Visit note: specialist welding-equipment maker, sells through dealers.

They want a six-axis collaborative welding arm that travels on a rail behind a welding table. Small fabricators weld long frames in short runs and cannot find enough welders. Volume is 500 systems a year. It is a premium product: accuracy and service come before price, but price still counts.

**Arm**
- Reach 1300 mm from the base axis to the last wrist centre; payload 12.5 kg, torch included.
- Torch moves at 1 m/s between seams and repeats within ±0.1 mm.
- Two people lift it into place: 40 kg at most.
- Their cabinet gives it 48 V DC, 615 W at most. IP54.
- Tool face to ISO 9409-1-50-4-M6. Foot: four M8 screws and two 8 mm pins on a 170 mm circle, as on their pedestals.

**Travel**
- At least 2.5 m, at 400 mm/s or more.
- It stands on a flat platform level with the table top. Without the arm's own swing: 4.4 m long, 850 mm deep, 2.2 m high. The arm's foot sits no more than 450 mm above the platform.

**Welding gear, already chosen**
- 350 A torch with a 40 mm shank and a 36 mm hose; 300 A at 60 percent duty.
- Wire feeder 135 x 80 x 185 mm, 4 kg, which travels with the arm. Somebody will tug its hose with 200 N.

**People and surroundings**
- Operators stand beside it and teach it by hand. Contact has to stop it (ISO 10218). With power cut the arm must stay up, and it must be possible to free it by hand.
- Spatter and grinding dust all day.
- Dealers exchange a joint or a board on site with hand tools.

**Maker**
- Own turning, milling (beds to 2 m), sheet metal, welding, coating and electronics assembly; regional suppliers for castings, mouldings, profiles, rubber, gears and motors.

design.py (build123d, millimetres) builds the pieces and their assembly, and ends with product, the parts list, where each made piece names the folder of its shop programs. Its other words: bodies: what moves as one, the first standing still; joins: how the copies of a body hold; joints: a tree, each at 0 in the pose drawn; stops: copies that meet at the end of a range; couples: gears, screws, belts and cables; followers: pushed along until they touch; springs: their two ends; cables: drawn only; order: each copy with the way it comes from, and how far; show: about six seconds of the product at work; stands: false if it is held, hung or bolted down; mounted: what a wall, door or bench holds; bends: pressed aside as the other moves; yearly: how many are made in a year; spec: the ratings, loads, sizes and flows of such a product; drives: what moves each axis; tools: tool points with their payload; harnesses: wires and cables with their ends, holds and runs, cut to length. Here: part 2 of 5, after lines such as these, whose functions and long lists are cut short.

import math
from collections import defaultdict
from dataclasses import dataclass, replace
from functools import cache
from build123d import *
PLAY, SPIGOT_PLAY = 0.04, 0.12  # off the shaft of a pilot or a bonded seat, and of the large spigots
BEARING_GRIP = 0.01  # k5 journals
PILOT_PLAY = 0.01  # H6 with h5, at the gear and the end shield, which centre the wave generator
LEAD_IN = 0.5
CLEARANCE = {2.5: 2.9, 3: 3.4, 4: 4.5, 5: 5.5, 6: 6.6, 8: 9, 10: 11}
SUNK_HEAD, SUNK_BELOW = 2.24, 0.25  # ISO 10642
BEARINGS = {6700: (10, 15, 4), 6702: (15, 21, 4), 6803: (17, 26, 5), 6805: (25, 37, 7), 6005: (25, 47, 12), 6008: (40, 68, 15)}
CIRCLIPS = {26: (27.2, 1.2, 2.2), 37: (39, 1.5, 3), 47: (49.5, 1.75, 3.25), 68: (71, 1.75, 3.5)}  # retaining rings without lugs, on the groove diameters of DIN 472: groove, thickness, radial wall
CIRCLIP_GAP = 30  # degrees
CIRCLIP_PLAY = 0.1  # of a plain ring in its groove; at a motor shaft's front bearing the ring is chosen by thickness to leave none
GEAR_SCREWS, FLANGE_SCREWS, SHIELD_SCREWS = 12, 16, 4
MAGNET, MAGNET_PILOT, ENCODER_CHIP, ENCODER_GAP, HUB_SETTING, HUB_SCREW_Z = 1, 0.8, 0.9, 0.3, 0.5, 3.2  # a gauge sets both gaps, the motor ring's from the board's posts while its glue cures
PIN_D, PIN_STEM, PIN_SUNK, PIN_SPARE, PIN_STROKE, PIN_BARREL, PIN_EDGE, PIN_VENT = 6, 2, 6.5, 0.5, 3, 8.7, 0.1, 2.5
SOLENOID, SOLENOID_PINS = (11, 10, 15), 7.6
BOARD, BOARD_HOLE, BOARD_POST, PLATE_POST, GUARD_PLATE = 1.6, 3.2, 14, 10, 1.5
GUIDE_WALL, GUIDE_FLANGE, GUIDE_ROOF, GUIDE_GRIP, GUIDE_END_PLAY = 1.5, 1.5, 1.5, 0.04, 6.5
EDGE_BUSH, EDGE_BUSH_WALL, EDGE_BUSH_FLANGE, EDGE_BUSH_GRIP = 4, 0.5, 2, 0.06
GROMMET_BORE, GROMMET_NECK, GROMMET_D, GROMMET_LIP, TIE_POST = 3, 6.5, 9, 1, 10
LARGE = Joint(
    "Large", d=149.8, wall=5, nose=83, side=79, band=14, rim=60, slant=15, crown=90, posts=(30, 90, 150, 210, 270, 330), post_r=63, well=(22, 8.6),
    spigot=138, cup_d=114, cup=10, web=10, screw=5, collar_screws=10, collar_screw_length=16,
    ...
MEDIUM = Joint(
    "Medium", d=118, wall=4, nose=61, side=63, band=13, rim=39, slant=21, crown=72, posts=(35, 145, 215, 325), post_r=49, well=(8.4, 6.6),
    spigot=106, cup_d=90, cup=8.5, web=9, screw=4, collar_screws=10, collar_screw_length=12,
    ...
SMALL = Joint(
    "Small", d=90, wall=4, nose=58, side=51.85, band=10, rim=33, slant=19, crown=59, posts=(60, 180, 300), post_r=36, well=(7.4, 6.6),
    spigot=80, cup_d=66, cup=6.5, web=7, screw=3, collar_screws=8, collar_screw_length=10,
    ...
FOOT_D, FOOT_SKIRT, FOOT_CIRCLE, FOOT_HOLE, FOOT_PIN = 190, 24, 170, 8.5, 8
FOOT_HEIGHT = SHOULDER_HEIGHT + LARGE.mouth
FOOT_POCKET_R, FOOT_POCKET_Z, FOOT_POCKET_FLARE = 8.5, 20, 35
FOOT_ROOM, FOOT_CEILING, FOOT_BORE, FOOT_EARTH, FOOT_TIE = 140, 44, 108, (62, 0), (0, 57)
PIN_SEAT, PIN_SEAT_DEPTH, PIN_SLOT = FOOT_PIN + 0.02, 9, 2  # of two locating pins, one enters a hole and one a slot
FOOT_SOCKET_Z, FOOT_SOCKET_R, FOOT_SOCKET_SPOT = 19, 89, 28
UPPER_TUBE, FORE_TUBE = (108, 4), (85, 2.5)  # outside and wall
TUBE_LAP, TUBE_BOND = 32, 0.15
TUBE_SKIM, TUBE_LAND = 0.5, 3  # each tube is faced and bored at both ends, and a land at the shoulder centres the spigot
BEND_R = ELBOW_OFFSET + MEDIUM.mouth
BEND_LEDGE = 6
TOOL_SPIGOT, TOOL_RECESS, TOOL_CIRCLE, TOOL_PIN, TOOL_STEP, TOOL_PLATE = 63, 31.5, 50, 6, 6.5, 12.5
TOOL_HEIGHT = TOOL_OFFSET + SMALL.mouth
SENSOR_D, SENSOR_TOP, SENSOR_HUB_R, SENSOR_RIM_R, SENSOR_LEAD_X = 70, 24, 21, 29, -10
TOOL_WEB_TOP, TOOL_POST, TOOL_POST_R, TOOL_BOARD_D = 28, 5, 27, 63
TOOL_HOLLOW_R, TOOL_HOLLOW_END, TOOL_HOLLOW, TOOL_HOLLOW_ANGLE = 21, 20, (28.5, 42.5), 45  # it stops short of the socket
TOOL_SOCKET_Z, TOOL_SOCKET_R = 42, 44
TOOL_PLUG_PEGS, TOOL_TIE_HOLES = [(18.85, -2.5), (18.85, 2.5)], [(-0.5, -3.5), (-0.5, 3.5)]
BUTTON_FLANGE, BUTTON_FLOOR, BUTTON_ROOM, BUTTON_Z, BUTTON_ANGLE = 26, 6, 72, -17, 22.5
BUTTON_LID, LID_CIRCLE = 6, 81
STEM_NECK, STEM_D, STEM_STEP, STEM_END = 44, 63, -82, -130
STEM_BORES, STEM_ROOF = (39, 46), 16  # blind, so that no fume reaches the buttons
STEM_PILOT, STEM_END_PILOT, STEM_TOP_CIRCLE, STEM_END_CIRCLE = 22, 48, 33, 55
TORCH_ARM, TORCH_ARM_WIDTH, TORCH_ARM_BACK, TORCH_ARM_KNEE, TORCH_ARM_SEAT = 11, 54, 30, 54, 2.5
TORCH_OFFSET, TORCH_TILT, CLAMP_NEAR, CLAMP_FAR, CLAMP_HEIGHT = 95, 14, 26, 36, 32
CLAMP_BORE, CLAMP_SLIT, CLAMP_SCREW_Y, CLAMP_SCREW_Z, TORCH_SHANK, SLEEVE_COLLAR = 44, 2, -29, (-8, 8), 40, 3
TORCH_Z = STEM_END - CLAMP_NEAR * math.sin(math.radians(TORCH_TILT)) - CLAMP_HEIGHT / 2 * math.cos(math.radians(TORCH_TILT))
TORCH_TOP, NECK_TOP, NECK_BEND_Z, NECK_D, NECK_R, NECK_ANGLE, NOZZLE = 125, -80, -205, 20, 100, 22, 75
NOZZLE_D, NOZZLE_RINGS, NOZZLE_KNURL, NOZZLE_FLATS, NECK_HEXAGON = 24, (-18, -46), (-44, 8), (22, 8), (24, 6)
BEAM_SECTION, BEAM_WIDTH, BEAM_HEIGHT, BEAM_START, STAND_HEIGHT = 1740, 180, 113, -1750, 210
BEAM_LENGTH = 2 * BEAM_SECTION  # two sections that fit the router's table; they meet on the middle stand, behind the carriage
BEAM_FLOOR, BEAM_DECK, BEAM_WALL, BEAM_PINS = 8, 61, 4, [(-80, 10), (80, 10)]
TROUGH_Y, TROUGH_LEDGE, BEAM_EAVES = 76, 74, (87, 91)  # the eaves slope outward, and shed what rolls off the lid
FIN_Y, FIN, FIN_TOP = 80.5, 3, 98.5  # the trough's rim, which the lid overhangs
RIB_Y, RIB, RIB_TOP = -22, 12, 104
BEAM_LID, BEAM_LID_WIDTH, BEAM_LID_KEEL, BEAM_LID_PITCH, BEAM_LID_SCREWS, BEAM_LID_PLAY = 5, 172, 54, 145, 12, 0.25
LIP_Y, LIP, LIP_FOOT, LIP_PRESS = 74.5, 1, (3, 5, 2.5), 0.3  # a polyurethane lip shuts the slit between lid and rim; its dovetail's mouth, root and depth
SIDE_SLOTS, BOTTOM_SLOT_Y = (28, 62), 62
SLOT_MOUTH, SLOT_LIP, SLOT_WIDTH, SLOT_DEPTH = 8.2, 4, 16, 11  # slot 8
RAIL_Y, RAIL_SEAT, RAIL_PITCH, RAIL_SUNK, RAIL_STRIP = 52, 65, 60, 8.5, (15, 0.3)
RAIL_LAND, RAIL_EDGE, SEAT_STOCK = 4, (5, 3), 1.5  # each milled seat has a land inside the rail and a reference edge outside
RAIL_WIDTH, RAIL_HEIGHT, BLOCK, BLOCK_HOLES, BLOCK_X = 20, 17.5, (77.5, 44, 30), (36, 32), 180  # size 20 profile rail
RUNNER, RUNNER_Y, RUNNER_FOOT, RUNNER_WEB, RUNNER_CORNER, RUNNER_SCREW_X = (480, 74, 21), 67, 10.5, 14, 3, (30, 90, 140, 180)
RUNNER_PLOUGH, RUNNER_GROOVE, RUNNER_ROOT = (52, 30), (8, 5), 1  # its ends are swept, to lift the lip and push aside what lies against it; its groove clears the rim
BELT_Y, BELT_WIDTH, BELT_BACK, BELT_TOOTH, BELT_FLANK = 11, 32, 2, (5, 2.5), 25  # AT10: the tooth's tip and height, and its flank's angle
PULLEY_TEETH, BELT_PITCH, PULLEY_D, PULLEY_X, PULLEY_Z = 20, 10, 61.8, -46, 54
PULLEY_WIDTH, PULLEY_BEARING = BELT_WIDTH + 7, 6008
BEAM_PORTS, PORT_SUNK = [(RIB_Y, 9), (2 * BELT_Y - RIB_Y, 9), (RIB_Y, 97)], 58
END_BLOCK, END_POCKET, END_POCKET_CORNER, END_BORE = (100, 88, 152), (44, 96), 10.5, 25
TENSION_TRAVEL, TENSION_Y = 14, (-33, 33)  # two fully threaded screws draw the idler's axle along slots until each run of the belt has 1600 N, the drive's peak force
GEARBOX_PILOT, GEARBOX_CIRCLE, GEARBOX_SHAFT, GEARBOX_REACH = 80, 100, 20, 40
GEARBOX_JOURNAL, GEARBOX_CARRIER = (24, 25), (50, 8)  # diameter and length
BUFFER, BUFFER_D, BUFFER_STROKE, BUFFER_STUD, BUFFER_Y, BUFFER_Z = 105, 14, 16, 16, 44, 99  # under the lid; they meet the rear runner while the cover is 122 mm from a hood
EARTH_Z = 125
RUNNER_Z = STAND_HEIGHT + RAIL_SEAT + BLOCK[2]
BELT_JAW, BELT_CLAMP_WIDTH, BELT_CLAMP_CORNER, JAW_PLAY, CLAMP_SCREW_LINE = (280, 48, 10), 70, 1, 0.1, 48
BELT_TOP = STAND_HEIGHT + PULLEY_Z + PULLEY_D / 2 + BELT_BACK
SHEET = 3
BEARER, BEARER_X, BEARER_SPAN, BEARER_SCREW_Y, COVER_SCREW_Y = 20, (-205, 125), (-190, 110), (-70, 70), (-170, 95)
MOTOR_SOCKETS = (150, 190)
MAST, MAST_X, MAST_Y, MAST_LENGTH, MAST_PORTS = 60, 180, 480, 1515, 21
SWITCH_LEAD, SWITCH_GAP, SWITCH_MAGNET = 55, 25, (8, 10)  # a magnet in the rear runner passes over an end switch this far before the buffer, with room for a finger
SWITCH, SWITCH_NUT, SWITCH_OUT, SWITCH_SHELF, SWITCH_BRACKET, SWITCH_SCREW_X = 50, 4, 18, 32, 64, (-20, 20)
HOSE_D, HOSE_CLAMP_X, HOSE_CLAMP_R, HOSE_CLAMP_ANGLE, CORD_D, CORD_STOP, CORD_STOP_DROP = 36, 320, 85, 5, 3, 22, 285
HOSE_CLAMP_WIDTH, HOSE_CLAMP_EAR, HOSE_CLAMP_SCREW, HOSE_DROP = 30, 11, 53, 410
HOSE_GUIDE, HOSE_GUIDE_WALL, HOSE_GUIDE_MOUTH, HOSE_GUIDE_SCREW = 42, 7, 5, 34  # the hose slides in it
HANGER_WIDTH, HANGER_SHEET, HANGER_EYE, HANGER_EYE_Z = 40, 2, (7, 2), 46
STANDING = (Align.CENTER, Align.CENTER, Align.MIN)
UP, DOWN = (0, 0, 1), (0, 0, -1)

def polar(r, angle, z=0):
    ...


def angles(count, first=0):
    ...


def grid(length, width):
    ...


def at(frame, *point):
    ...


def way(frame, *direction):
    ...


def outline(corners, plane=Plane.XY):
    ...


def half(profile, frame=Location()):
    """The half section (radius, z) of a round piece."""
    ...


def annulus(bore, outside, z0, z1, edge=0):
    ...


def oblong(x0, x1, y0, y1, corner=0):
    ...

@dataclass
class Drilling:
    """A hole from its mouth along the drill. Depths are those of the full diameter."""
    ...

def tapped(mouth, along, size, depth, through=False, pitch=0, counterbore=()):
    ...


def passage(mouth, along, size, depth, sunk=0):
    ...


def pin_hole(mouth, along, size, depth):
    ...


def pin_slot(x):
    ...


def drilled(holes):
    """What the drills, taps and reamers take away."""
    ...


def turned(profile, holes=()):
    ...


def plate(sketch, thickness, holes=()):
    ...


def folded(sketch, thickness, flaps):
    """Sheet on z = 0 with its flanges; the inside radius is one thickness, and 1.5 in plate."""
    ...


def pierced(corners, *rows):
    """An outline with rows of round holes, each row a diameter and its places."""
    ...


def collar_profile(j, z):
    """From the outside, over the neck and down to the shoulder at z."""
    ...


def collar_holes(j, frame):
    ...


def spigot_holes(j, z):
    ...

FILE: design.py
def guard_plate_sketch(j):
    with BuildSketch() as sketch:
        Circle(j.disc_r)
        for (r, a), ways in zip(j.plugs, (max(3 * j.leads, 4), 4, 4)):
            add(Rot(0, 0, a) * outline(oblong(r - 11, j.r + 10, -2 * ways - 3, 2 * ways + 3, -3)), mode=Mode.SUBTRACT)
        add(outline(oblong(j.lead_r - 8, j.r + 10, -j.wire_way / 2 - 6, j.wire_way / 2 + 6, -3)), mode=Mode.SUBTRACT)
        add(Rot(0, 0, j.pin_angle) * outline(oblong(j.pin_r - 7, j.pin_r + 7, -7, 7, -2)), mode=Mode.SUBTRACT)
        with Locations(*[Rot(0, 0, a) * Pos(j.post_r / 2, 0) for a in j.posts]):
            SlotCenterToCenter(j.post_r, 7)
        with Locations(*[polar(j.post_r, a) for a in j.posts]):
            Circle(CLEARANCE[3] / 2, mode=Mode.SUBTRACT)
    return sketch.sketch


def guard_plate_holes(j):
    return [replace(pin_hole((0, 0, GUARD_PLATE), DOWN, j.steady_d + 2 * GUIDE_WALL, GUARD_PLATE), through=True)]


def make_guard_plate(j):
    return plate(guard_plate_sketch(j), GUARD_PLATE, guard_plate_holes(j))


# Bought parts of the joints

def roller_track(j, gap):
    middle, size, r = (j.race + j.seat - j.screw) / 2, j.gear_length / 12, j.ring_d / 2 + 0.5 + gap
    return [(r, j.race), (r, middle - size), (r + size, middle), (r, middle + size)]


def gear_flange_holes(j):
    return [passage(polar(j.gear_circle / 2, a, j.race), UP, j.screw, j.seat - j.race) for a in angles(GEAR_SCREWS, 15)]


def gear_output_holes(j):
    return [tapped(polar(j.ring_circle / 2, a, j.face + j.ring_length), UP, j.screw, 9) for a in angles(FLANGE_SCREWS)]


def make_flexspline(j):
    r = j.pitch_d / 2
    return turned([(r - 0.8, j.face + 1), (r, j.face + 1), (r, j.seat - 1.6), (j.ring_d / 2 + 1, j.seat - 1.6), (j.ring_d / 2 + 1, j.seat - j.screw), (j.gear_d / 2 - 0.3, j.seat - j.screw),
                   (j.gear_d / 2 - 0.3, j.seat, 0.3), (j.ring_d / 2 + 1, j.seat), (j.ring_d / 2 + 1, j.seat - 0.8), (r - 0.8, j.seat - 0.8)], gear_flange_holes(j))


def make_roller_outer_ring(j):
    outside = (j.gear_d - PILOT_PLAY) / 2
    return turned([*roller_track(j, 0.05), (j.ring_d / 2 + 0.55, j.seat - j.screw), (outside, j.seat - j.screw), (outside, j.race)], gear_flange_holes(j))


def make_roller_inner_ring(j):
    bore, outside, front, back = j.pitch_d / 2 + 1.5, j.ring_d / 2 + 0.5, j.face + j.ring_length, j.seat - j.screw - 0.5
    return turned([(bore, front), (outside, front), *roller_track(j, 0)[1:], (outside, back), (bore, back)], gear_output_holes(j))


def make_circular_spline(j):
    return turned(annulus(j.pitch_d + 0.1, j.ring_d - PLAY, j.face, j.face + j.ring_length, LEAD_IN),
                  [passage(polar(j.ring_circle / 2, a, j.face), UP, j.screw, j.ring_length) for a in angles(FLANGE_SCREWS)])


def make_wave_generator(j):
    bore, outside, back = j.journal / 2 - 0.015, j.pitch_d / 2 - 0.85, j.face + j.ring_length + 1
    return turned([(bore, j.face + 1), (outside, j.face + 1), (outside, back), (j.abutment / 2 + 2, back), (j.abutment / 2, back + 4), (j.abutment / 2, j.front_z), (bore, j.front_z, 0.3)])


def make_stator(j):
    bore, outside = j.stator_bore / 2, (j.stator_d - PLAY) / 2
    return turned([(bore + 1, j.stator_z, -1.5), (outside - 1.5, j.stator_z, -1.5), (outside - 1.5, j.rotor_z), (outside, j.rotor_z), (outside, j.rotor_end), (outside - 1.5, j.rotor_end),
                   (outside - 1.5, j.stator_end, -1), (bore + 1, j.stator_end, -1.5), (bore + 1, j.rotor_end), (bore, j.rotor_end), (bore, j.rotor_z), (bore + 1, j.rotor_z)])


def make_rotor(j):
    return turned(annulus(j.rotor_seat, j.stator_bore - 1.2, j.rotor_z, j.rotor_end, LEAD_IN))


def make_shaft_seal(j):
    bore, outside, width = j.track / 2, j.seal[0] / 2, j.seal[1]
    return turned([(bore + 1, 0), (outside, 0, LEAD_IN), (outside, width), (outside - 1, width), (outside - 1, 1), (bore + 1.5, 1), (bore + 0.7, width - 0.3), (bore, width - 0.3), (bore, width - 1)])


def make_circlip(seat, oversize=0):
    groove, thickness, wall = CIRCLIPS[seat]
    with BuildPart() as clip:
        revolve(half(annulus(groove - 2 * wall, groove, 0, thickness + oversize)), Axis.Z, 360 - CIRCLIP_GAP)
    return clip.part


def make_grommet():
    bore, neck, rim = GROMMET_BORE / 2, GROMMET_NECK / 2, GROMMET_D / 2
    return turned([(bore, -GROMMET_LIP, 0.3), (rim, -GROMMET_LIP, 0.3), (rim, 0), (neck, 0), (neck, GUIDE_ROOF), (rim, GUIDE_ROOF), (rim, GUIDE_ROOF + GROMMET_LIP, 0.3), (bore, GUIDE_ROOF + GROMMET_LIP, 0.3)])


def make_edge_bush(j):
    """It keeps the twisting wires off the output flange's edge"""
    bore, outside, rim = j.tube[1] / 2 - EDGE_BUSH_WALL, (j.tube[1] + EDGE_BUSH_GRIP) / 2, j.tube[1] / 2 + EDGE_BUSH_FLANGE
    return turned([(bore, -EDGE_BUSH_WALL, -EDGE_BUSH_WALL), (rim, -EDGE_BUSH_WALL), (rim, 0), (outside, 0), (outside, EDGE_BUSH, 0.3), (bore, EDGE_BUSH)])


def make_wave_washer(j):
    """Fitted."""
    return turned(annulus(j.rear_d - 5, j.rear_d - 1, 0, 1))


def make_magnet_ring(j):
    return turned(annulus(j.magnet_bore, j.magnet_d, 0, MAGNET, 0.2))


def make_solenoid():
    with BuildPart() as solenoid:
        Box(*SOLENOID, align=STANDING)
        Hole(1.03)
        with Locations((0, SOLENOID_PINS / 2, -3), (0, -SOLENOID_PINS / 2, -3)):
            Cylinder(0.4, 3, align=STANDING)
    return solenoid.part


def make_solenoid_plunger():
    """Pulled in: its tip holds the brake pin down, and its button can be pressed by hand."""
    top = SOLENOID[2]
    return turned([(0, -PIN_STROKE), (1, -PIN_STROKE), (1, top), (2.5, top), (2.5, top + 1.5), (0, top + 1.5)])


# Foot, tubes and elbow bend

def foot_profile():
    return [(FOOT_ROOM / 2, 0, 1), (FOOT_D / 2, 0, 1), (FOOT_D / 2, FOOT_SKIRT, -20), (LARGE.r, FOOT_HEIGHT - 6, -25), *collar_profile(LARGE, FOOT_HEIGHT),
            (FOOT_BORE / 2, FOOT_HEIGHT, 1), (FOOT_BORE / 2, FOOT_CEILING, 1), (FOOT_ROOM / 2, FOOT_CEILING, -1)]


def foot_pocket():
    """A bolt's pocket, round at its root and opening outward."""
    root = FOOT_CIRCLE / 2 - FOOT_POCKET_R / math.sin(math.radians(FOOT_POCKET_FLARE))
    return [(root, 0, -FOOT_POCKET_R), *[at(Pos(root, 0), *polar(50, side * FOOT_POCKET_FLARE))[:2] for side in (-1, 1)]]


def foot_holes():
    return ([Drilling(polar(FOOT_CIRCLE / 2, a), UP, FOOT_HOLE, FOOT_POCKET_Z, through=True) for a in angles(4, 45)]
            + [pin_hole((-FOOT_CIRCLE / 2, 0, 0), UP, PIN_SEAT, PIN_SEAT_DEPTH), tapped((*FOOT_EARTH, FOOT_CEILING), UP, 6, 12), tapped((*FOOT_TIE, FOOT_CEILING), UP, 3, 6)]
            + [tapped((0, FOOT_D / 2, FOOT_SOCKET_Z), (0, -1, 0), 20, (FOOT_D - FOOT_ROOM) / 2 + 1, True, 1.5, (FOOT_SOCKET_SPOT, FOOT_D / 2 - FOOT_SOCKET_R))]
            + collar_holes(LARGE, Pos(0, 0, FOOT_HEIGHT)))


def make_foot():
    with BuildPart() as foot:
        revolve(half(foot_profile()), Axis.Z)
        for a in angles(4, 45):
            extrude(Rot(0, 0, a) * outline(foot_pocket(), Plane.XY.offset(FOOT_POCKET_Z)), FOOT_HEIGHT, dir=UP, mode=Mode.SUBTRACT)
        extrude(pin_slot(FOOT_CIRCLE / 2), PIN_SEAT_DEPTH, dir=UP, mode=Mode.SUBTRACT)
        add(drilled(foot_holes()), mode=Mode.SUBTRACT)
    return foot.part


def tube_seat(tube):
    return tube[0] / 2 - tube[1] + TUBE_SKIM


def tube_end_profile(j, tube, length):
    outside, inside, land, spigot, end = tube[0] / 2, tube_seat(tube) - TUBE_BOND, tube_seat(tube) - SPIGOT_PLAY / 2, (j.spigot - SPIGOT_PLAY) / 2, j.band + length
    bore = tube_seat(tube) - 3
    hollow = [(bore, end - 8), (j.cup_d / 2, end - 8 - abs(j.cup_d / 2 - bore))]
    return [(j.cup_d / 2, 0, LEAD_IN), (spigot, 0, LEAD_IN), (spigot, j.band), (j.r, j.band, 0.3), (j.r, j.band + 4, -5), (outside, end - 4, -6), (outside, end),
            (land, end), (land, end + TUBE_LAND), (inside, end + TUBE_LAND + 1), (inside, end + TUBE_LAP, 1), (bore, end + TUBE_LAP, 1), *hollow]


def make_tube_end(j, tube, length):
    return turned(tube_end_profile(j, tube, length), spigot_holes(j, 0))


def arm_tube_profile(tube, length):
    outside, bore, seat, depth = tube[0] / 2, tube[0] / 2 - tube[1], tube_seat(tube), TUBE_LAP + 1
    end = [(bore, depth + 2), (seat, depth), (seat, 0, LEAD_IN), (outside, 0)]
    return end + [(r, length - z, *edge) for r, z, *edge in reversed(end)]


def make_arm_tube(tube, length):
    return turned(arm_tube_profile(tube, length))


BEND_COLLARS = Pos(0, 0, BEND_R) * Rot(0, 0, 180), Pos(BEND_R, 0, 0) * Rot(0, 90, 0)


def quarter_turn(r):
    with BuildPart() as bend:
        with BuildSketch(Plane.XY.offset(BEND_R)):
            Circle(r)
        revolve(axis=Axis((BEND_R, 0, BEND_R), (0, -1, 0)), revolution_arc=90)
    return bend.part


def bend_room():
    """The cast hollow, with a ledge under each collar"""
    j = MEDIUM
    with BuildPart() as room:
        add(quarter_turn(j.r - j.wall))
        add([collar * turned([(j.cup_d / 2, 1), (j.cup_d / 2, -BEND_LEDGE), (j.r, -BEND_LEDGE - 4), (j.r, 1)]) for collar in BEND_COLLARS], mode=Mode.SUBTRACT)
    return room.part


def make_elbow_bend():
    j = MEDIUM
    with BuildPart() as bend:
        add(quarter_turn(j.r))
        add(bend_room(), mode=Mode.SUBTRACT)
        add([collar * turned(collar_profile(j, 0)[1:]) for collar in BEND_COLLARS])
        add(drilled([hole for collar in BEND_COLLARS for hole in collar_holes(j, collar)]), mode=Mode.SUBTRACT)
    return bend.part


# Tool end

def tool_body_profile():
    recess, room, front = SENSOR_D / 2, SMALL.cup_d / 2 + 0.5, TOOL_PLATE + 0.5
    return [(recess, front, LEAD_IN), (SMALL.r, front, 0.3), *collar_profile(SMALL, TOOL_HEIGHT), (room, TOOL_HEIGHT, 0.3), (room, TOOL_WEB_TOP), (0, TOOL_WEB_TOP), (0, SENSOR_TOP), (recess, SENSOR_TOP)]


TOOL_POSTS = [polar(TOOL_POST_R, a) for a in angles(3, 60)]


def tool_body_holes():
    web = TOOL_WEB_TOP - SENSOR_TOP
    return ([passage(polar(SENSOR_RIM_R, a, TOOL_WEB_TOP), DOWN, 4, web) for a in angles(6, 30)]
            + [tapped((x, y, TOOL_WEB_TOP), DOWN, 3, web, through=True) for x, y, _ in TOOL_POSTS]
            + [Drilling((SENSOR_LEAD_X, 0, TOOL_WEB_TOP), DOWN, 12, web, through=True), tapped((0, SMALL.r, TOOL_SOCKET_Z), (0, -1, 0), 8, 12, True, 0.5, (11, SMALL.r - TOOL_SOCKET_R))]
            + collar_holes(SMALL, Pos(0, 0, TOOL_HEIGHT)))


def make_tool_body():
    r, ends = TOOL_HOLLOW_R + TOOL_HOLLOW_END, (90 + TOOL_HOLLOW_ANGLE, 90 - TOOL_HOLLOW_ANGLE)
    with BuildPart() as body:
        revolve(half(tool_body_profile()), Axis.Z)
        with BuildSketch(Plane.XY.offset(TOOL_HOLLOW[0])):
            with BuildLine():
                CenterArc((0, 0), r, ends[0], 360 - 2 * TOOL_HOLLOW_ANGLE)
                Line(*[CenterArc(polar(TOOL_HOLLOW_R, a)[:2], TOOL_HOLLOW_END, a, 2 * (90 - a)) @ 1 for a in ends])
            make_face()
        extrude(amount=TOOL_HOLLOW[1] - TOOL_HOLLOW[0], mode=Mode.SUBTRACT)
        add(drilled(tool_body_holes()), mode=Mode.SUBTRACT)
    return body.part


def tool_plate_profile():
    return [(0, TOOL_STEP), (TOOL_RECESS / 2, TOOL_STEP), (TOOL_RECESS / 2, 0, LEAD_IN), (TOOL_SPIGOT / 2, 0, LEAD_IN), (TOOL_SPIGOT / 2, TOOL_STEP),
            (SMALL.r, TOOL_STEP, 2), (SMALL.r, TOOL_PLATE, 0.3), (10 - PLAY / 2, TOOL_PLATE), (10 - PLAY / 2, TOOL_PLATE + 2, LEAD_IN), (0, TOOL_PLATE + 2)]


def tool_plate_holes():
    return ([tapped(polar(TOOL_CIRCLE / 2, a), UP, 6, TOOL_PLATE, through=True) for a in angles(4, 45)] + [pin_hole((0, TOOL_CIRCLE / 2, 0), UP, TOOL_PIN, 6)]
            + [tapped(polar(SENSOR_HUB_R, a, TOOL_PLATE), DOWN, 4, 7.5) for a in angles(4, 15)])


def make_tool_plate():
    return turned(tool_plate_profile(), tool_plate_holes())


def force_sensor_holes():
    return [tapped(polar(SENSOR_RIM_R, a, SENSOR_TOP), DOWN, 4, 7.2) for a in angles(6, 30)]


def make_force_sensor():
    outside = (SENSOR_D - PLAY) / 2
    return turned([(0, TOOL_PLATE + 2.5), (10, TOOL_PLATE + 2.5), (10, TOOL_PLATE, LEAD_IN), (26, TOOL_PLATE), (26, TOOL_PLATE + 0.5), (outside, TOOL_PLATE + 0.5), (outside, SENSOR_TOP, LEAD_IN), (0, SENSOR_TOP)],
                  force_sensor_holes() + [passage(polar(SENSOR_HUB_R, a, SENSOR_TOP), DOWN, 4, SENSOR_TOP - TOOL_PLATE, 5.5) for a in angles(4, 15)])


def tool_board_sketch():
    with BuildSketch() as sketch:
        Circle(TOOL_BOARD_D / 2)
        with Locations((SENSOR_LEAD_X, 0)):
            Circle(6, mode=Mode.SUBTRACT)
    return sketch.sketch


def make_tool_board():
    with BuildPart() as board:
        extrude(tool_board_sketch(), BOARD, dir=UP)
        with Locations(*TOOL_POSTS, *TOOL_TIE_HOLES):
            Hole(BOARD_HOLE / 2)
        with Locations(*TOOL_PLUG_PEGS):
            Hole(0.85)
    return board.part


def make_tool_socket():
    return turned([(0, -9), (4, -9), (4, 0), (5, 0), (5, 3), (4, 3), (4, 10), (0, 10)])


def make_foot_socket():
    return turned([(0, -14), (10, -14), (10, 0), (13, 0), (13, 8), (11.5, 8), (11.5, 22), (0, 22)])


# Torch holder and torch

BUTTON_ANGLES = angles(4, BUTTON_ANGLE)


def button_flange_profile():
    spigot = (TOOL_RECESS - PLAY) / 2
    return [(0, -BUTTON_FLOOR), (BUTTON_ROOM / 2, -BUTTON_FLOOR), (BUTTON_ROOM / 2, -BUTTON_FLANGE, LEAD_IN), (SMALL.r, -BUTTON_FLANGE, 0.3), (SMALL.r, 0, 1), (spigot, 0), (spigot, 4, LEAD_IN), (0, 4)]


def button_flange_holes():
    wall = SMALL.r - BUTTON_ROOM / 2 + 1
    return ([passage(polar(TOOL_CIRCLE / 2, a, -BUTTON_FLOOR), UP, 6, BUTTON_FLOOR) for a in angles(4, 45)]
            + [Drilling((0, TOOL_CIRCLE / 2, -BUTTON_FLOOR), UP, TOOL_PIN + 0.1, BUTTON_FLOOR, through=True)]
            + [tapped(polar(LID_CIRCLE / 2, a, -BUTTON_FLANGE), UP, 4, 8) for a in angles(4, 60)]
            + [tapped(polar(SMALL.r, a, BUTTON_Z), polar(-1, a), 12, wall, True, 0.75, (15, 1.5)) for a in BUTTON_ANGLES]
            + [Drilling((0, SMALL.r, BUTTON_Z), (0, -1, 0), 8, wall, through=True)])


def make_button_flange():
    return turned(button_flange_profile(), button_flange_holes())


def make_button():
    return turned([(0, -11), (6, -11), (6, 0), (7, 0), (7, 2, 0.6), (4.5, 2), (4.5, 3.5, -1), (0, 3.5)])


def make_cable_bush():
    return turned([(2.5, -10), (4, -10, 0.5), (4, 0), (5, 0), (3.5, 4), (2.5, 4)])


LID_Z = -BUTTON_FLANGE - BUTTON_LID


def button_lid_profile():
    pilot = (BUTTON_ROOM - PLAY) / 2
    return [(STEM_PILOT / 2, LID_Z, LEAD_IN), (SMALL.r, LID_Z, LEAD_IN), (SMALL.r, -BUTTON_FLANGE, 0.3), (pilot, -BUTTON_FLANGE), (pilot, 1.5 - BUTTON_FLANGE, LEAD_IN), (STEM_PILOT / 2, 1.5 - BUTTON_FLANGE, LEAD_IN)]


def button_lid_holes():
    return ([passage(polar(LID_CIRCLE / 2, a, -BUTTON_FLANGE), DOWN, 4, BUTTON_LID) for a in angles(4, 60)]
            + [replace(passage(polar(STEM_TOP_CIRCLE / 2, a, 1.5 - BUTTON_FLANGE), DOWN, 4, BUTTON_LID + 1.5), countersink=SUNK_HEAD * 4) for a in angles(6)])


def make_button_lid():
    return turned(button_lid_profile(), button_lid_holes())


def torch_stem_profile():
    pilot, end_pilot, (neck, cup) = (STEM_PILOT - PLAY) / 2, (STEM_END_PILOT - PLAY) / 2, (bore / 2 for bore in STEM_BORES)
    return [(cup, STEM_END - 2), (end_pilot, STEM_END - 2, 0.3), (end_pilot, STEM_END), (STEM_D / 2, STEM_END, 1), (STEM_D / 2, STEM_STEP, 6), (STEM_NECK / 2, STEM_STEP, -1.5),
            (STEM_NECK / 2, LID_Z, LEAD_IN), (pilot, LID_Z), (pilot, LID_Z + 3, LEAD_IN), (0, LID_Z + 3), (0, LID_Z - STEM_ROOF), (neck, LID_Z - STEM_ROOF), (neck, STEM_STEP - 3), (cup, STEM_STEP - 6)]


def torch_stem_holes():
    return [tapped(polar(STEM_TOP_CIRCLE / 2, a, LID_Z), DOWN, 4, 10) for a in angles(6)] + [tapped(polar(STEM_END_CIRCLE / 2, a, STEM_END), UP, 4, 11) for a in angles(4, 45)]


def make_torch_stem():
    return turned(torch_stem_profile(), torch_stem_holes())


CLAMP = Pos(0, -TORCH_OFFSET, TORCH_Z) * Rot(TORCH_TILT, 0, 0)


def torch_arm_outline():
    """Seen from the side, as (y, z)."""
    near_top, far_top, far_foot, near_foot = (at(CLAMP, 0, y, side * CLAMP_HEIGHT / 2)[1:] for y, side in ((CLAMP_NEAR, 1), (-CLAMP_FAR, 1), (-CLAMP_FAR, -1), (CLAMP_NEAR, -1)))
    return [(TORCH_ARM_BACK, STEM_END, 1), near_top, (*far_top, 2), (*far_foot, 2), near_foot, (-TORCH_ARM_KNEE, STEM_END - TORCH_ARM, -12), (TORCH_ARM_BACK, STEM_END - TORCH_ARM, 2)]


def torch_arm_holes():
    jaw = (TORCH_ARM_WIDTH - CLAMP_SLIT) / 2
    return ([passage(polar(STEM_END_CIRCLE / 2, a, STEM_END), DOWN, 4, TORCH_ARM) for a in angles(4, 45)]
            + [passage(at(CLAMP, TORCH_ARM_WIDTH / 2, CLAMP_SCREW_Y, z), (-1, 0, 0), 5, jaw, 12) for z in CLAMP_SCREW_Z]
            + [tapped(at(CLAMP, -CLAMP_SLIT / 2, CLAMP_SCREW_Y, z), (-1, 0, 0), 5, 12) for z in CLAMP_SCREW_Z])


def make_torch_arm():
    with BuildPart() as arm:
        extrude(outline(torch_arm_outline(), Plane.YZ), TORCH_ARM_WIDTH / 2, both=True)
        with Locations((0, 0, STEM_END)):
            Hole(STEM_END_PILOT / 2, TORCH_ARM_SEAT)
        with Locations(CLAMP):
            Cylinder(CLAMP_BORE / 2, CLAMP_HEIGHT + 2, mode=Mode.SUBTRACT)
            Box(CLAMP_SLIT, CLAMP_FAR + 1, CLAMP_HEIGHT + 2, align=(Align.CENTER, Align.MAX, Align.CENTER), mode=Mode.SUBTRACT)
        add(drilled(torch_arm_holes()), mode=Mode.SUBTRACT)
    return arm.part


def insulating_sleeve_profile():
    outside, top = (CLAMP_BORE - PLAY) / 2, CLAMP_HEIGHT / 2
    return [(TORCH_SHANK / 2, -top, 0.3), (outside, -top, LEAD_IN), (outside, top), (26, top), (26, top + SLEEVE_COLLAR, LEAD_IN), (TORCH_SHANK / 2, top + SLEEVE_COLLAR, LEAD_IN)]


def make_insulating_sleeve():
    with BuildPart() as sleeve:
        revolve(half(insulating_sleeve_profile()), Axis.Z)
        Box(CLAMP_SLIT, CLAMP_FAR, 2 * CLAMP_HEIGHT, align=(Align.CENTER, Align.MAX, Align.CENTER), mode=Mode.SUBTRACT)
    return sleeve.part


def make_torch_body():
    shoulder = CLAMP_HEIGHT / 2 + SLEEVE_COLLAR
    return turned([(0, NECK_TOP), (15, NECK_TOP), (15, -62), (TORCH_SHANK / 2 - PLAY / 2, -62, 1), (TORCH_SHANK / 2 - PLAY / 2, shoulder), (25, shoulder, 1), (25, 70, -20),
                   (HOSE_D / 2 + 2, 100), (HOSE_D / 2 + 2, TORCH_TOP, 1), (0, TORCH_TOP)])


def make_torch_collar():
    return turned([(15, -76), (22, -76), (33, -62, -4), (33, -46, -4), (TORCH_SHANK / 2, -46), (TORCH_SHANK / 2, -62), (15, -62)])


def make_neck_nut():
    with BuildPart() as nut:
        with BuildSketch(Plane.XY.offset(NECK_TOP - 24)):
            RegularPolygon(17, 6, major_radius=False)
        extrude(amount=24)
        revolve(half([(0, NECK_TOP - 44), (12, NECK_TOP - 44), (16, NECK_TOP - 24), (0, NECK_TOP - 24)]), Axis.Z)
        Hole(NECK_D / 2, 2 * abs(NECK_TOP))
    return nut.part


NECK_END = Pos(0, NECK_R, NECK_BEND_Z) * Rot(NECK_ANGLE, 0, 0) * Pos(0, -NECK_R, 0)


def make_torch_neck():
    with BuildPart() as neck:
        with BuildSketch(Plane.XY.offset(NECK_BEND_Z)) as section:
            Circle(NECK_D / 2)
        extrude(amount=NECK_TOP - NECK_BEND_Z)
        revolve(section.sketch, Axis((0, NECK_R, NECK_BEND_Z), (1, 0, 0)), NECK_ANGLE)
        revolve(half([(0, -NOZZLE - 9), (2, -NOZZLE - 9), (4, -NOZZLE), (4, -55), (7, -50), (7, -30), (NECK_D / 2, -30), (NECK_D / 2, 0), (0, 0)], NECK_END), Axis(NECK_END.position, way(NECK_END, *UP)))
        with BuildSketch(Plane(NECK_END)):
            RegularPolygon(NECK_HEXAGON[0] / 2, 6, major_radius=False)
        extrude(amount=NECK_HEXAGON[1])
    return neck.part


def make_gas_nozzle():
    r = NOZZLE_D / 2
    with BuildPart() as nozzle:
        revolve(half([(7, -NOZZLE), (8.5, -NOZZLE), (r, 22 - NOZZLE, -30), (r, 0), (NECK_D / 2, 0), (NECK_D / 2, 22 - NOZZLE)]), Axis.Z)
        with BuildSketch():
            with GridLocations(0, NOZZLE_FLATS[0] + r, 1, 2):
                Rectangle(NOZZLE_D, r)
        extrude(amount=-NOZZLE_FLATS[1], mode=Mode.SUBTRACT)
        for z in NOZZLE_RINGS:
            revolve(half(annulus(NOZZLE_D - 1, NOZZLE_D + 1, z, z + 1)), Axis.Z, mode=Mode.SUBTRACT)
        with BuildSketch(Plane.XY.offset(NOZZLE_KNURL[0])):
            with PolarLocations(r, 36, 5):
                RegularPolygon(0.5, 4)
        extrude(amount=NOZZLE_KNURL[1], mode=Mode.SUBTRACT)
    return nozzle.part


def half_ring_sketch():
    with BuildSketch() as sketch:
        Circle(FORE_TUBE[0] / 2 + 5)
        Rectangle(2 * HOSE_CLAMP_EAR, 2 * HOSE_CLAMP_SCREW + 12)
        Circle(FORE_TUBE[0] / 2, mode=Mode.SUBTRACT)
        split(bisect_by=Plane.YZ.offset(0.5))
    return sketch.sketch


def half_guide(side):
    """The saddle (-1) or the cap (1) of the hose's guide, with bell mouths."""
    bore = HOSE_GUIDE / 2
    with BuildPart() as guide:
        Cylinder(bore + HOSE_GUIDE_WALL, HOSE_CLAMP_WIDTH)
        Box(2 * HOSE_CLAMP_EAR, 2 * HOSE_GUIDE_SCREW + 12, HOSE_CLAMP_WIDTH / 2)
        Hole(bore)
        fillet([edge for edge in guide.edges().filter_by(GeomType.CIRCLE) if abs(edge.radius - bore) < 0.01], HOSE_GUIDE_MOUTH)
        split(bisect_by=Plane.YZ, keep=Keep.TOP if side > 0 else Keep.BOTTOM)
    return guide.part


CLAMP_EAR_SCREWS, GUIDE_SCREWS = ([(0, y, HOSE_CLAMP_EAR) for y in (-apart, apart)] for apart in (HOSE_CLAMP_SCREW, HOSE_GUIDE_SCREW))


def hose_clamp_holes():
    return ([tapped((0.5, y, 0), (1, 0, 0), 5, HOSE_CLAMP_EAR - 0.5, through=True) for _, y, _ in CLAMP_EAR_SCREWS]
            + [tapped((HOSE_CLAMP_R, y, 0), (-1, 0, 0), 5, HOSE_CLAMP_EAR, through=True) for _, y, _ in GUIDE_SCREWS])


def make_hose_clamp():
    with BuildPart() as clamp:
        with BuildSketch():
            add(half_ring_sketch())
            add(outline(oblong(FORE_TUBE[0] / 2 + 1, HOSE_CLAMP_R - HOSE_GUIDE / 2 - HOSE_GUIDE_MOUTH - 0.2, -9, 9)))
        extrude(amount=HOSE_CLAMP_WIDTH / 2, both=True)
        add(Pos(HOSE_CLAMP_R, 0, 0) * half_guide(-1))
        add(drilled(hose_clamp_holes()), mode=Mode.SUBTRACT)
    return clamp.part


def make_hose_clamp_cap():
    with BuildPart() as cap:
        add(half_guide(1))
        add(drilled([passage((0, y, 0), (1, 0, 0), 5, HOSE_CLAMP_EAR) for _, y, _ in GUIDE_SCREWS]), mode=Mode.SUBTRACT)
    return cap.part


def make_hose_clamp_strap():
    with BuildPart() as strap:
        extrude(Rot(0, 0, 180) * half_ring_sketch(), HOSE_CLAMP_WIDTH / 2, both=True)
        add(drilled([passage((0, y, 0), (-1, 0, 0), 5, HOSE_CLAMP_EAR) for _, y, _ in CLAMP_EAR_SCREWS]), mode=Mode.SUBTRACT)
    return strap.part

def make_hose_hanger():
    """A sling that is laid round the hose, which runs along y, and closed by the snap ring on the balancer's cord; both are drawn as one"""
    ring, wire = HANGER_EYE
    top, r = HANGER_EYE_Z - ring + 2 * wire, HOSE_D / 2 + HANGER_SHEET
    with BuildPart() as hanger:
        with BuildSketch(Plane.XZ):
            Circle(r)
            Rectangle(2 * HANGER_SHEET, top, align=(Align.CENTER, Align.MIN))
            Circle(HOSE_D / 2, mode=Mode.SUBTRACT)
        extrude(amount=HANGER_WIDTH / 2, both=True)
        chamfer(hanger.edges().filter_by(Axis.X).group_by(Axis.Z)[-1], HANGER_WIDTH / 2 - 3 * wire)
        with Locations(Pos(0, 0, HANGER_EYE_Z) * Rot(90, 0, 0)):
            Torus(ring, wire)
    return hanger.part


# Rail

def t_slot(frame):
    """Its mouth lies on the frame's origin and looks along x."""
    mouth, wide = SLOT_MOUTH / 2, SLOT_WIDTH / 2
    return frame * outline([(1, -mouth), (1, mouth), (-SLOT_LIP, mouth), (-SLOT_LIP, wide), (-SLOT_DEPTH, wide, -1), (-SLOT_DEPTH, -wide, -1), (-SLOT_LIP, -wide), (-SLOT_LIP, -mouth)])


def beam_section(stock=0):
    """Rails and belt lie in a trough under the lid, which a rib carries. The belt returns through the middle cell. The stock lies on all faces that are milled."""
    side, land, edge, ceiling = BEAM_WIDTH / 2, RAIL_Y - RAIL_WIDTH / 2 - RAIL_LAND, RAIL_Y + RAIL_WIDTH / 2, RAIL_SEAT - 10
    seat, crest, lane, (low, high) = RAIL_SEAT + stock, RAIL_SEAT + RAIL_EDGE[1], END_POCKET[0] / 2, BEAM_EAVES
    inner, outer = FIN_Y - FIN / 2 - stock, FIN_Y + FIN / 2
    with BuildSketch() as section:
        add(outline([(0, 0), (side, 0, -3), (side, low, -2), (outer + SEAT_STOCK, high), (outer + stock, high), (outer + stock, FIN_TOP + stock), (inner, FIN_TOP + stock), (inner, high - 3), (FIN_Y, high - 3),
                     (side - BEAM_WALL, low - 3, -2), (side - BEAM_WALL, TROUGH_LEDGE, -2), (TROUGH_Y - stock, TROUGH_LEDGE), (TROUGH_Y - stock, crest), (TROUGH_Y - SEAT_STOCK, crest),
                     (TROUGH_Y - SEAT_STOCK, BEAM_DECK, -2), (edge + RAIL_EDGE[0], BEAM_DECK, -2), (edge + RAIL_EDGE[0], crest + stock), (edge - stock, crest + stock), (edge - stock, seat),
                     (land, seat), (land, BEAM_DECK, -2), (0, BEAM_DECK)]))
        add([t_slot(Pos(side, z)) for z in SIDE_SLOTS] + [t_slot(Pos(BOTTOM_SLOT_Y, 0) * Rot(0, 0, -90))], mode=Mode.SUBTRACT)
        mirror(about=Plane.YZ)
        for more, top in ((SEAT_STOCK, crest), (stock, RIB_TOP + stock)):
            add(outline(oblong(RIB_Y - RIB / 2 - more, RIB_Y + RIB / 2 + more, ceiling, top)))
        for sign, web in ((1, BELT_Y + lane + 5), (-1, 3 - RIB_Y)):
            add(outline([(sign * y, *rest) for y, *rest in ((web, 16, -2), (75, 16, -2), (75, 40), (85, 40, -2), (85, 50, -2), (75, 50), (75, ceiling, -2), (web, ceiling, -2))]), mode=Mode.SUBTRACT)
        add(outline([(BELT_Y - lane, BEAM_FLOOR, -4), (BELT_Y + lane, BEAM_FLOOR, -4), (BELT_Y + lane, ceiling, -4), (RIB_Y + 3, ceiling, -4), (RIB_Y + 3, 18, -4)]), mode=Mode.SUBTRACT)
    return section.sketch


RAIL_HOLES = [RAIL_PITCH * (k + 0.5) for k in range(BEAM_LENGTH // RAIL_PITCH)]
BEAM_LID_HOLES = [(BEAM_SECTION / 2 + BEAM_LID_PITCH * (k - (BEAM_LID_SCREWS - 1) / 2), RIB_Y) for k in range(BEAM_LID_SCREWS)]


def beam_holes():
    return ([tapped((x, y, RAIL_SEAT), DOWN, 5, 10, through=True) for y in (-RAIL_Y, RAIL_Y) for x in RAIL_HOLES if x < BEAM_SECTION]
            + [tapped((x, y, RIB_TOP), DOWN, 5, 13) for x, y in BEAM_LID_HOLES]
            + [tapped((x, y, z), (along, 0, 0), 6, 20) for x, along in ((0, 1), (BEAM_SECTION, -1)) for y, z in BEAM_PORTS]
            + [replace(pin_hole((x, y, z), (along, 0, 0), d, PIN_SEAT_DEPTH), depth=PIN_SEAT_DEPTH) for x, along, d in ((0, 1, PIN_SEAT), (BEAM_SECTION, -1, FOOT_PIN)) for y, z in BEAM_PINS])


def make_beam():
    """The rail seats, their reference edges, the lid's seat and every face that the carriage passes closely are milled in one set-up, and the drill jig is located on them."""
    with BuildPart() as beam:
        extrude(Plane.YZ * beam_section(), BEAM_SECTION, dir=(1, 0, 0))
        add(drilled(beam_holes()), mode=Mode.SUBTRACT)
    return beam.part


LID_UNDERSIDE = BEAM_HEIGHT - BEAM_LID


def along_lid(section, length=BEAM_SECTION):
    with BuildPart() as piece:
        extrude(Plane.YZ.offset(BEAM_LID_PLAY) * section, length - 2 * BEAM_LID_PLAY, dir=(1, 0, 0))
    return piece.part


def lip_foot():
    mouth, root, depth = LIP_FOOT
    return [(LIP_Y + y / 2, LID_UNDERSIDE + z, corner) for y, z, corner in ((mouth, 0, 0), (root, depth, -0.4), (-root, depth, -0.4), (-mouth, 0, 0))]


def lip_seal_section():
    y, z = FIN_Y + FIN / 2 - LIP / 2, FIN_TOP - LIP_PRESS
    return outline([*lip_foot(), (LIP_Y - LIP, LID_UNDERSIDE), (y, z), (y + LIP, z + LIP / 2), (LIP_Y + LIP / 2, LID_UNDERSIDE)])


def make_lip_seal():
    """One length runs through both lids. It leans outward, so that a push from outside presses it onto the rim.
    The passing runner folds its 1 mm blade up into the 2.5 mm under the lid; it is drawn unfolded there too"""
    return along_lid(lip_seal_section(), BEAM_LENGTH)


def beam_lid_section():
    side, keel = BEAM_LID_WIDTH / 2, BEAM_LID_KEEL / 2
    edge = [(side, BEAM_HEIGHT, -2), (side, LID_UNDERSIDE, -1), *lip_foot(), (keel, LID_UNDERSIDE, -1), (keel, RIB_TOP, -0.5)]
    return outline(edge + [(-y, *rest) for y, *rest in reversed(edge)])


def beam_lid_holes():
    return [replace(passage((x, y, BEAM_HEIGHT), DOWN, 5, BEAM_HEIGHT - RIB_TOP), countersink=SUNK_HEAD * 5 + 2 * SUNK_BELOW) for x, y in BEAM_LID_HOLES]


def make_beam_lid():
    """It keeps spatter and hands off rails and belt, and passes through the carriage, 2.5 over the runners' feet; a hand's 130 N on its edge bend it 0.3."""
    with BuildPart() as lid:
        add(along_lid(beam_lid_section()))
        add(drilled(beam_lid_holes()), mode=Mode.SUBTRACT)
    return lid.part


def rail_section(gap=0):
    side = [(RAIL_WIDTH / 2 + gap, 0), (RAIL_WIDTH / 2 + gap, 5), (7 + gap, 8), (7 + gap, 10), (RAIL_WIDTH / 2 + gap, 13), (RAIL_WIDTH / 2 + gap, RAIL_HEIGHT + gap, 2)]
    return outline(side + [(-y, *rest) for y, *rest in reversed(side)], Plane.YZ)


def make_rail_strip():
    """It closes the counterbores of the rail's screws."""
    with BuildPart() as strip:
        extrude(outline(oblong(2, BEAM_LENGTH - 2, -RAIL_STRIP[0] / 2, RAIL_STRIP[0] / 2), Plane.XY.offset(RAIL_HEIGHT)), RAIL_STRIP[1], dir=DOWN)
    return strip.part


def make_guide_rail():
    with BuildPart() as rail:
        extrude(Pos(2, 0, 0) * rail_section(), BEAM_LENGTH - 4, dir=(1, 0, 0))
        add(make_rail_strip(), mode=Mode.SUBTRACT)
        add(drilled([passage((x, 0, RAIL_HEIGHT), DOWN, 5, RAIL_HEIGHT, RAIL_SUNK) for x in RAIL_HOLES]), mode=Mode.SUBTRACT)
    return rail.part


def guide_block_holes():
    return [tapped((x, y, BLOCK[2]), DOWN, 5, 7.5) for x, y in grid(*BLOCK_HOLES)]


def make_guide_block():
    with BuildPart() as block:
        extrude(outline(oblong(-BLOCK[1] / 2, BLOCK[1] / 2, 4.6, BLOCK[2], 0.5), Plane.YZ), 25, both=True)
        extrude(outline(oblong(0.5 - BLOCK[1] / 2, BLOCK[1] / 2 - 0.5, 5, BLOCK[2] - 1, 2), Plane.YZ), BLOCK[0] / 2, both=True)
        extrude(rail_section(0.04), BLOCK[0], both=True, mode=Mode.SUBTRACT)
        with Locations(Pos(BLOCK[0] / 2, 0, BLOCK[2] - 6) * Rot(0, 90, 0)):
            Cylinder(3.25, 12, align=STANDING)  # grease nipple
        add(drilled(guide_block_holes()), mode=Mode.SUBTRACT)
    return block.part


HOOD_SCREWS = [(-END_BLOCK[0] / 2 + x, y) for x, y in grid(60, 64)]
GEARBOX_SCREWS = [(PULLEY_X + x, END_BLOCK[1] / 2, PULLEY_Z + z) for x, z, _ in (polar(GEARBOX_CIRCLE / 2, a) for a in angles(4, 45))]


def block_ports(sign):
    """The beam's end holes as a block sees them: its middle is the belt's, and the idler's block (-1) is turned round."""
    return [(sign * (y - BELT_Y), z) for y, z in BEAM_PORTS]


def pulley_block_holes(sign):
    length = END_BLOCK[0]
    return ([passage((-length, y, z), (1, 0, 0), 6, length, PORT_SUNK) for y, z in block_ports(sign)] + [tapped((x, y, END_BLOCK[2]), DOWN, 5, 11) for x, y in HOOD_SCREWS]
            + [tapped((0, sign * (BUFFER_Y - BELT_Y), BUFFER_Z), (-1, 0, 0), 8, BUFFER_STUD + 2)])


def drive_block_holes():
    return pulley_block_holes(1) + [tapped(spot, (0, -1, 0), 6, 12) for spot in GEARBOX_SCREWS] + [tapped((-END_BLOCK[0], 0, EARTH_Z), (1, 0, 0), 6, 12)]


def idler_block_holes():
    return pulley_block_holes(-1) + [passage((-END_BLOCK[0], y, PULLEY_Z), (1, 0, 0), 8, END_BLOCK[0] + PULLEY_X) for y in TENSION_Y]


def pulley_block():
    """Its pocket runs right through and reaches below the floor of the beam's cell, so that the belt is fed in, and led round the pulley, from outside."""
    with BuildPart() as block:
        Box(*END_BLOCK, align=(Align.MAX, Align.CENTER, Align.MIN))
        with BuildSketch(Plane.YZ):
            with Locations((0, PULLEY_Z)):
                RectangleRounded(*END_POCKET, END_POCKET_CORNER)
        extrude(amount=-END_BLOCK[0], mode=Mode.SUBTRACT)
    return block.part


PULLEY_JOURNAL, PULLEY_SEAT, PULLEY_BEARING_WIDTH = BEARINGS[PULLEY_BEARING]
PULLEY_END = END_POCKET[0] / 2 + PULLEY_BEARING_WIDTH


def drive_bore():
    """Along the pulley's axis: the pulley goes in from the front with both its bearings, between a shoulder and a retaining ring; then comes the gearbox's pilot."""
    cheek, seat, (groove, clip, _) = END_BLOCK[1] / 2, PULLEY_SEAT / 2, CIRCLIPS[PULLEY_SEAT]
    return [(0, -cheek), (seat + LEAD_IN, -cheek), (seat, LEAD_IN - cheek), (seat, -PULLEY_END - clip - CIRCLIP_PLAY), (groove / 2, -PULLEY_END - clip - CIRCLIP_PLAY), (groove / 2, -PULLEY_END), (seat, -PULLEY_END),
            (seat, PULLEY_END), (seat - 3, PULLEY_END), (seat - 3, cheek - 3), (GEARBOX_PILOT / 2, cheek - 3), (GEARBOX_PILOT / 2, cheek), (0, cheek)]


def make_drive_block():
    with BuildPart() as block:
        add(pulley_block())
        revolve(half(drive_bore(), Pos(PULLEY_X, 0, PULLEY_Z) * Rot(-90, 0, 0)), Axis((PULLEY_X, 0, PULLEY_Z), (0, 1, 0)), mode=Mode.SUBTRACT)
        add(drilled(drive_block_holes()), mode=Mode.SUBTRACT)
    return block.part


def make_idler_block():
    with BuildPart() as block:
        add(pulley_block())
        with BuildSketch(Plane.XZ):
            with Locations((PULLEY_X, PULLEY_Z)):
                SlotCenterToCenter(TENSION_TRAVEL, END_BORE + PLAY)
        extrude(amount=END_BLOCK[1], both=True, mode=Mode.SUBTRACT)
        add(drilled(idler_block_holes()), mode=Mode.SUBTRACT)
    return block.part


def make_earth_stud():
    return turned([(0, -10), (3, -10), (3, 0), (6, 0), (6, 4), (3, 4), (3, 5.5), (5.5, 5.5), (5.5, 10.5), (3, 10.5), (3, 12), (0, 12)])


def gearbox_output(play=0):
    """The output shaft's journal and its planet carrier, from the gearbox's flange."""
    (journal, length), (carrier, thickness) = GEARBOX_JOURNAL, GEARBOX_CARRIER
    return [(journal / 2 + play, -4), (journal / 2 + play, length - play), (carrier / 2 + play, length - play), (carrier / 2 + play, length + thickness + play), (0, length + thickness + play)]


def make_rail_gearmotor():
    """From its flange along z: planetary gearbox and servo motor, with two sockets."""
    with BuildPart() as motor:
        extrude(pierced(oblong(-45, 45, -45, 45, 6), (CLEARANCE[6], [polar(GEARBOX_CIRCLE / 2, a) for a in angles(4, 45)])), 10, dir=UP)
        revolve(half(annulus(0, GEARBOX_PILOT - PLAY, -2.8, 90)), Axis.Z)
        extrude(outline(oblong(-40, 40, -40, 40, 20), Plane.XY.offset(90)), 125, dir=UP)
        with Locations(*[Pos(0, 40, z) * Rot(-90, 0, 0) for z in MOTOR_SOCKETS]):
            Cylinder(10, 14, align=STANDING)
        revolve(half([(0, -4), *gearbox_output(PLAY)]), Axis.Z, mode=Mode.SUBTRACT)
    return motor.part


def make_gearmotor_shaft():
    cheek = END_BLOCK[1] / 2
    tip = cheek - GEARBOX_REACH
    with BuildPart() as shaft:
        revolve(half([(0, tip), (GEARBOX_SHAFT / 2, tip, LEAD_IN), (GEARBOX_SHAFT / 2, cheek - 4), *[(r, cheek + z) for r, z in gearbox_output()]]), Axis.Z)
        with Locations((0, 0, tip + 4)):
            Box(12, 6, 28, align=(Align.MIN, Align.CENTER, Align.MIN))  # DIN 6885 key
    return shaft.part


def pulley_profile(bore):
    r, lane, side = PULLEY_D / 2, BELT_WIDTH / 2 + 1, PULLEY_WIDTH / 2
    return [(bore / 2, -side), (r + 2.5, -side), (r + 2.5, -lane - 0.5), (r, -lane), (r, lane), (r + 2.5, lane + 0.5), (r + 2.5, side), (bore / 2, side)]


def tooth_gap():
    """The gap for one tooth of the belt, below y = 0."""
    tip, depth = BELT_TOOTH[0] / 2 + JAW_PLAY / 2, BELT_TOOTH[1] + JAW_PLAY
    mouth = tip + (depth + 1) * math.tan(math.radians(BELT_FLANK))
    return [(-tip, -depth), (tip, -depth), (mouth, 1), (-mouth, 1)]


def make_drive_pulley():
    """Its own two bearings take the belt's pull; the gearbox's shaft brings only the torque."""
    with BuildPart() as pulley:
        revolve(half(pulley_profile(0)), Axis.Z)
        Cylinder(PULLEY_JOURNAL / 2 + 3, END_POCKET[0])
        revolve(half(annulus(0, PULLEY_JOURNAL + BEARING_GRIP, -PULLEY_END, PULLEY_END, LEAD_IN)), Axis.Z)
        with BuildSketch():
            add([Rot(0, 0, a) * Pos(0, PULLEY_D / 2) * outline(tooth_gap()) for a in angles(PULLEY_TEETH)])
        extrude(amount=BELT_WIDTH / 2 + 1, both=True, mode=Mode.SUBTRACT)
        Cylinder(GEARBOX_SHAFT / 2 + 0.01, 2 * PULLEY_END, mode=Mode.SUBTRACT)
        Box(12.3, 6.02, 2 * PULLEY_END, align=(Align.MIN, Align.CENTER, Align.CENTER), mode=Mode.SUBTRACT)
    return pulley.part


def make_idler_pulley():
    return turned(pulley_profile(40.06))


def make_idler_hub():
    end, side = END_POCKET[0] / 2 - 0.2, PULLEY_WIDTH / 2 + 0.1
    return turned([(END_BORE / 2, -end), (22, -end), (22, -side), (20, -side), (20, side), (22, side), (22, end), (END_BORE / 2, end)])


def idler_axle_profile():
    r, cheek = (END_BORE - PLAY) / 2, END_BLOCK[1] / 2
    return [(0, -cheek), (r, -cheek, 1), (r, cheek, 1), (0, cheek)]


def idler_axle_holes():
    return [tapped((-END_BORE / 2, 0, z), (1, 0, 0), 8, END_BORE, through=True) for z in TENSION_Y]


def make_idler_axle():
    return turned(idler_axle_profile(), idler_axle_holes())


def make_belt():
    """A cut length whose two ends meet in the clamp, fourteen teeth of each; it is drawn closed and without teeth"""
    with BuildPart() as belt:
        with BuildSketch(Plane.XZ):
            SlotCenterToCenter(BEAM_LENGTH - 2 * PULLEY_X, PULLEY_D + 2 * BELT_BACK)
            SlotCenterToCenter(BEAM_LENGTH - 2 * PULLEY_X, PULLEY_D, mode=Mode.SUBTRACT)
        extrude(amount=BELT_WIDTH / 2, both=True)
    return belt.part


JAW_SCREWS = grid(240, BELT_WIDTH + 7) + grid(80, BELT_WIDTH + 7)
CLAMP_SCREWS = [(x, CLAMP_SCREW_LINE) for x in range(-100, 101, 50)]
BELT_CLAMP, BELT_CLAMP_Y = (BELT_JAW[0], BELT_CLAMP_WIDTH, RUNNER_Z - BELT_TOP), BELT_Y + (BELT_CLAMP_WIDTH - BELT_JAW[1]) / 2 - 1.5


def belt_clamp_holes():
    top = BELT_CLAMP[2]
    return ([replace(passage((x, y + BELT_Y - BELT_CLAMP_Y, top), DOWN, 4, top), countersink=SUNK_HEAD * 4 + 2 * SUNK_BELOW) for x, y in JAW_SCREWS]
            + [tapped((x, y - BELT_CLAMP_Y, top), DOWN, 6, top, through=True) for x, y in CLAMP_SCREWS])


def slab(size, holes, corner=0):
    return plate(outline(oblong(-size[0] / 2, size[0] / 2, -size[1] / 2, size[1] / 2, -corner)), size[2], holes)


def make_belt_clamp():
    return slab(BELT_CLAMP, belt_clamp_holes(), BELT_CLAMP_CORNER)


JAW_GROOVES = [x + (BELT_PITCH - BELT_JAW[0]) / 2 for x in range(0, BELT_JAW[0], BELT_PITCH)]


def belt_jaw_holes():
    return [tapped((x, y, BELT_JAW[2]), DOWN, 4, BELT_JAW[2], through=True) for x, y in JAW_SCREWS]


def make_belt_jaw():
    """The belt's teeth lie to their whole depth in its grooves."""
    _, width, height = BELT_JAW
    with BuildPart() as jaw:
        add(slab(BELT_JAW, belt_jaw_holes(), BELT_CLAMP_CORNER))
        with BuildSketch(Plane.XZ):
            add([Pos(x, height) * outline(tooth_gap()) for x in JAW_GROOVES])
        extrude(amount=width, both=True, mode=Mode.SUBTRACT)
    return jaw.part


def make_buffer():
    r, head = BUFFER_D / 2, BUFFER - 6
    return turned([(0, -BUFFER_STUD), (4, -BUFFER_STUD), (4, 0), (r, 0), (r, head - BUFFER_STROKE, 1), (2.5, head - BUFFER_STROKE), (2.5, head), (r - 1, head), (r - 1, BUFFER, -1), (0, BUFFER)])


def make_switch_magnet():
    return turned(annulus(0, SWITCH_MAGNET[0], 0, SWITCH_MAGNET[1], 0.3))


def make_end_switch():
    return turned([(0, -SWITCH), (6, -SWITCH, LEAD_IN), (6, 0, LEAD_IN), (0, 0)])


def make_switch_nut():
    with BuildPart() as nut:
        with BuildSketch():
            RegularPolygon(8.5, 6, major_radius=False)
            Circle(6, mode=Mode.SUBTRACT)
        extrude(amount=SWITCH_NUT)
    return nut.part


SWITCH_SCREWS = [(x, 0) for x in SWITCH_SCREW_X]


def switch_bracket_sheet():
    """Its back lies on the beam, with y up."""
    x, bend = SWITCH_BRACKET / 2, SWITCH_SHELF - 2 * SHEET
    return pierced([(-x, -13, 3), (x, -13, 3), (x, bend), (-x, bend)], (CLEARANCE[8], SWITCH_SCREWS)), SHEET, [
        flange((0, bend), 90, (-x, x), 90, SWITCH_OUT + 11 - 2 * SHEET, holes=[(12.5, [(SWITCH_OUT - 2 * SHEET, 0)])])]


def make_switch_bracket():
    return folded(*switch_bracket_sheet())


BLOCK_SPOTS = grid(2 * BLOCK_X, 2 * RAIL_Y)
BLOCK_SCREWS = [(x + dx, RAIL_Y - RUNNER_Y + dy) for x in (-BLOCK_X, BLOCK_X) for dx, dy in grid(*BLOCK_HOLES)]
WEB_Y = (RUNNER[1] - RUNNER_WEB) / 2
WEB_SCREWS = [(side * x, WEB_Y) for x in RUNNER_SCREW_X for side in (-1, 1)]
RUNNER_SCREWS = [(x, side * (RUNNER_Y + y)) for x, y in WEB_SCREWS for side in (-1, 1)]
BEARER_SCREWS, COVER_SCREWS = ([(x, y) for x in BEARER_X for y in row] for row in (BEARER_SCREW_Y, COVER_SCREW_Y))
MAST_ARM_SCREWS = [(MAST_X + x, 24 + y) for x, y in grid(50, 64)]
PLATE_PINS = [(-100, 0), (100, 0)]


def runner_holes():
    return ([passage((x, y, RUNNER_FOOT), DOWN, 5, RUNNER_FOOT, 5) for x, y in BLOCK_SCREWS] + [passage((x, y - RUNNER_Y, RUNNER_FOOT), DOWN, 6, RUNNER_FOOT, 6.5) for x, y in CLAMP_SCREWS]
            + [tapped((x, y, RUNNER[2]), DOWN, 6, 14) for x, y in WEB_SCREWS] + [Drilling((0, WEB_Y, 0), UP, SWITCH_MAGNET[0] + 0.1, SWITCH_MAGNET[1])])


def runner_sketch():
    x, y, (run, rise) = RUNNER[0] / 2, RUNNER[1] / 2, RUNNER_PLOUGH
    end = [(x, -y), (x, y - rise), (x - run, y)]
    return outline([(side * x, y, -RUNNER_CORNER) for side in (1, -1) for x, y in end[::side]])


def make_runner():
    """Its foot lies on two ball blocks under the beam's lid and reaches out over the trough's rim; its web rises 4 mm beside the lid."""
    length, width, height = RUNNER
    wide, deep = RUNNER_GROOVE
    with BuildPart() as runner:
        add(plate(runner_sketch(), height, runner_holes()))
        with BuildSketch(Plane.YZ):
            add(outline(oblong(-width, width / 2 - RUNNER_WEB, RUNNER_FOOT, 2 * height, -RUNNER_ROOT)))
            with Locations((FIN_Y - RUNNER_Y, 0)):
                RectangleRounded(wide, 2 * deep, RUNNER_ROOT)
        extrude(amount=length, both=True, mode=Mode.SUBTRACT)
    return runner.part
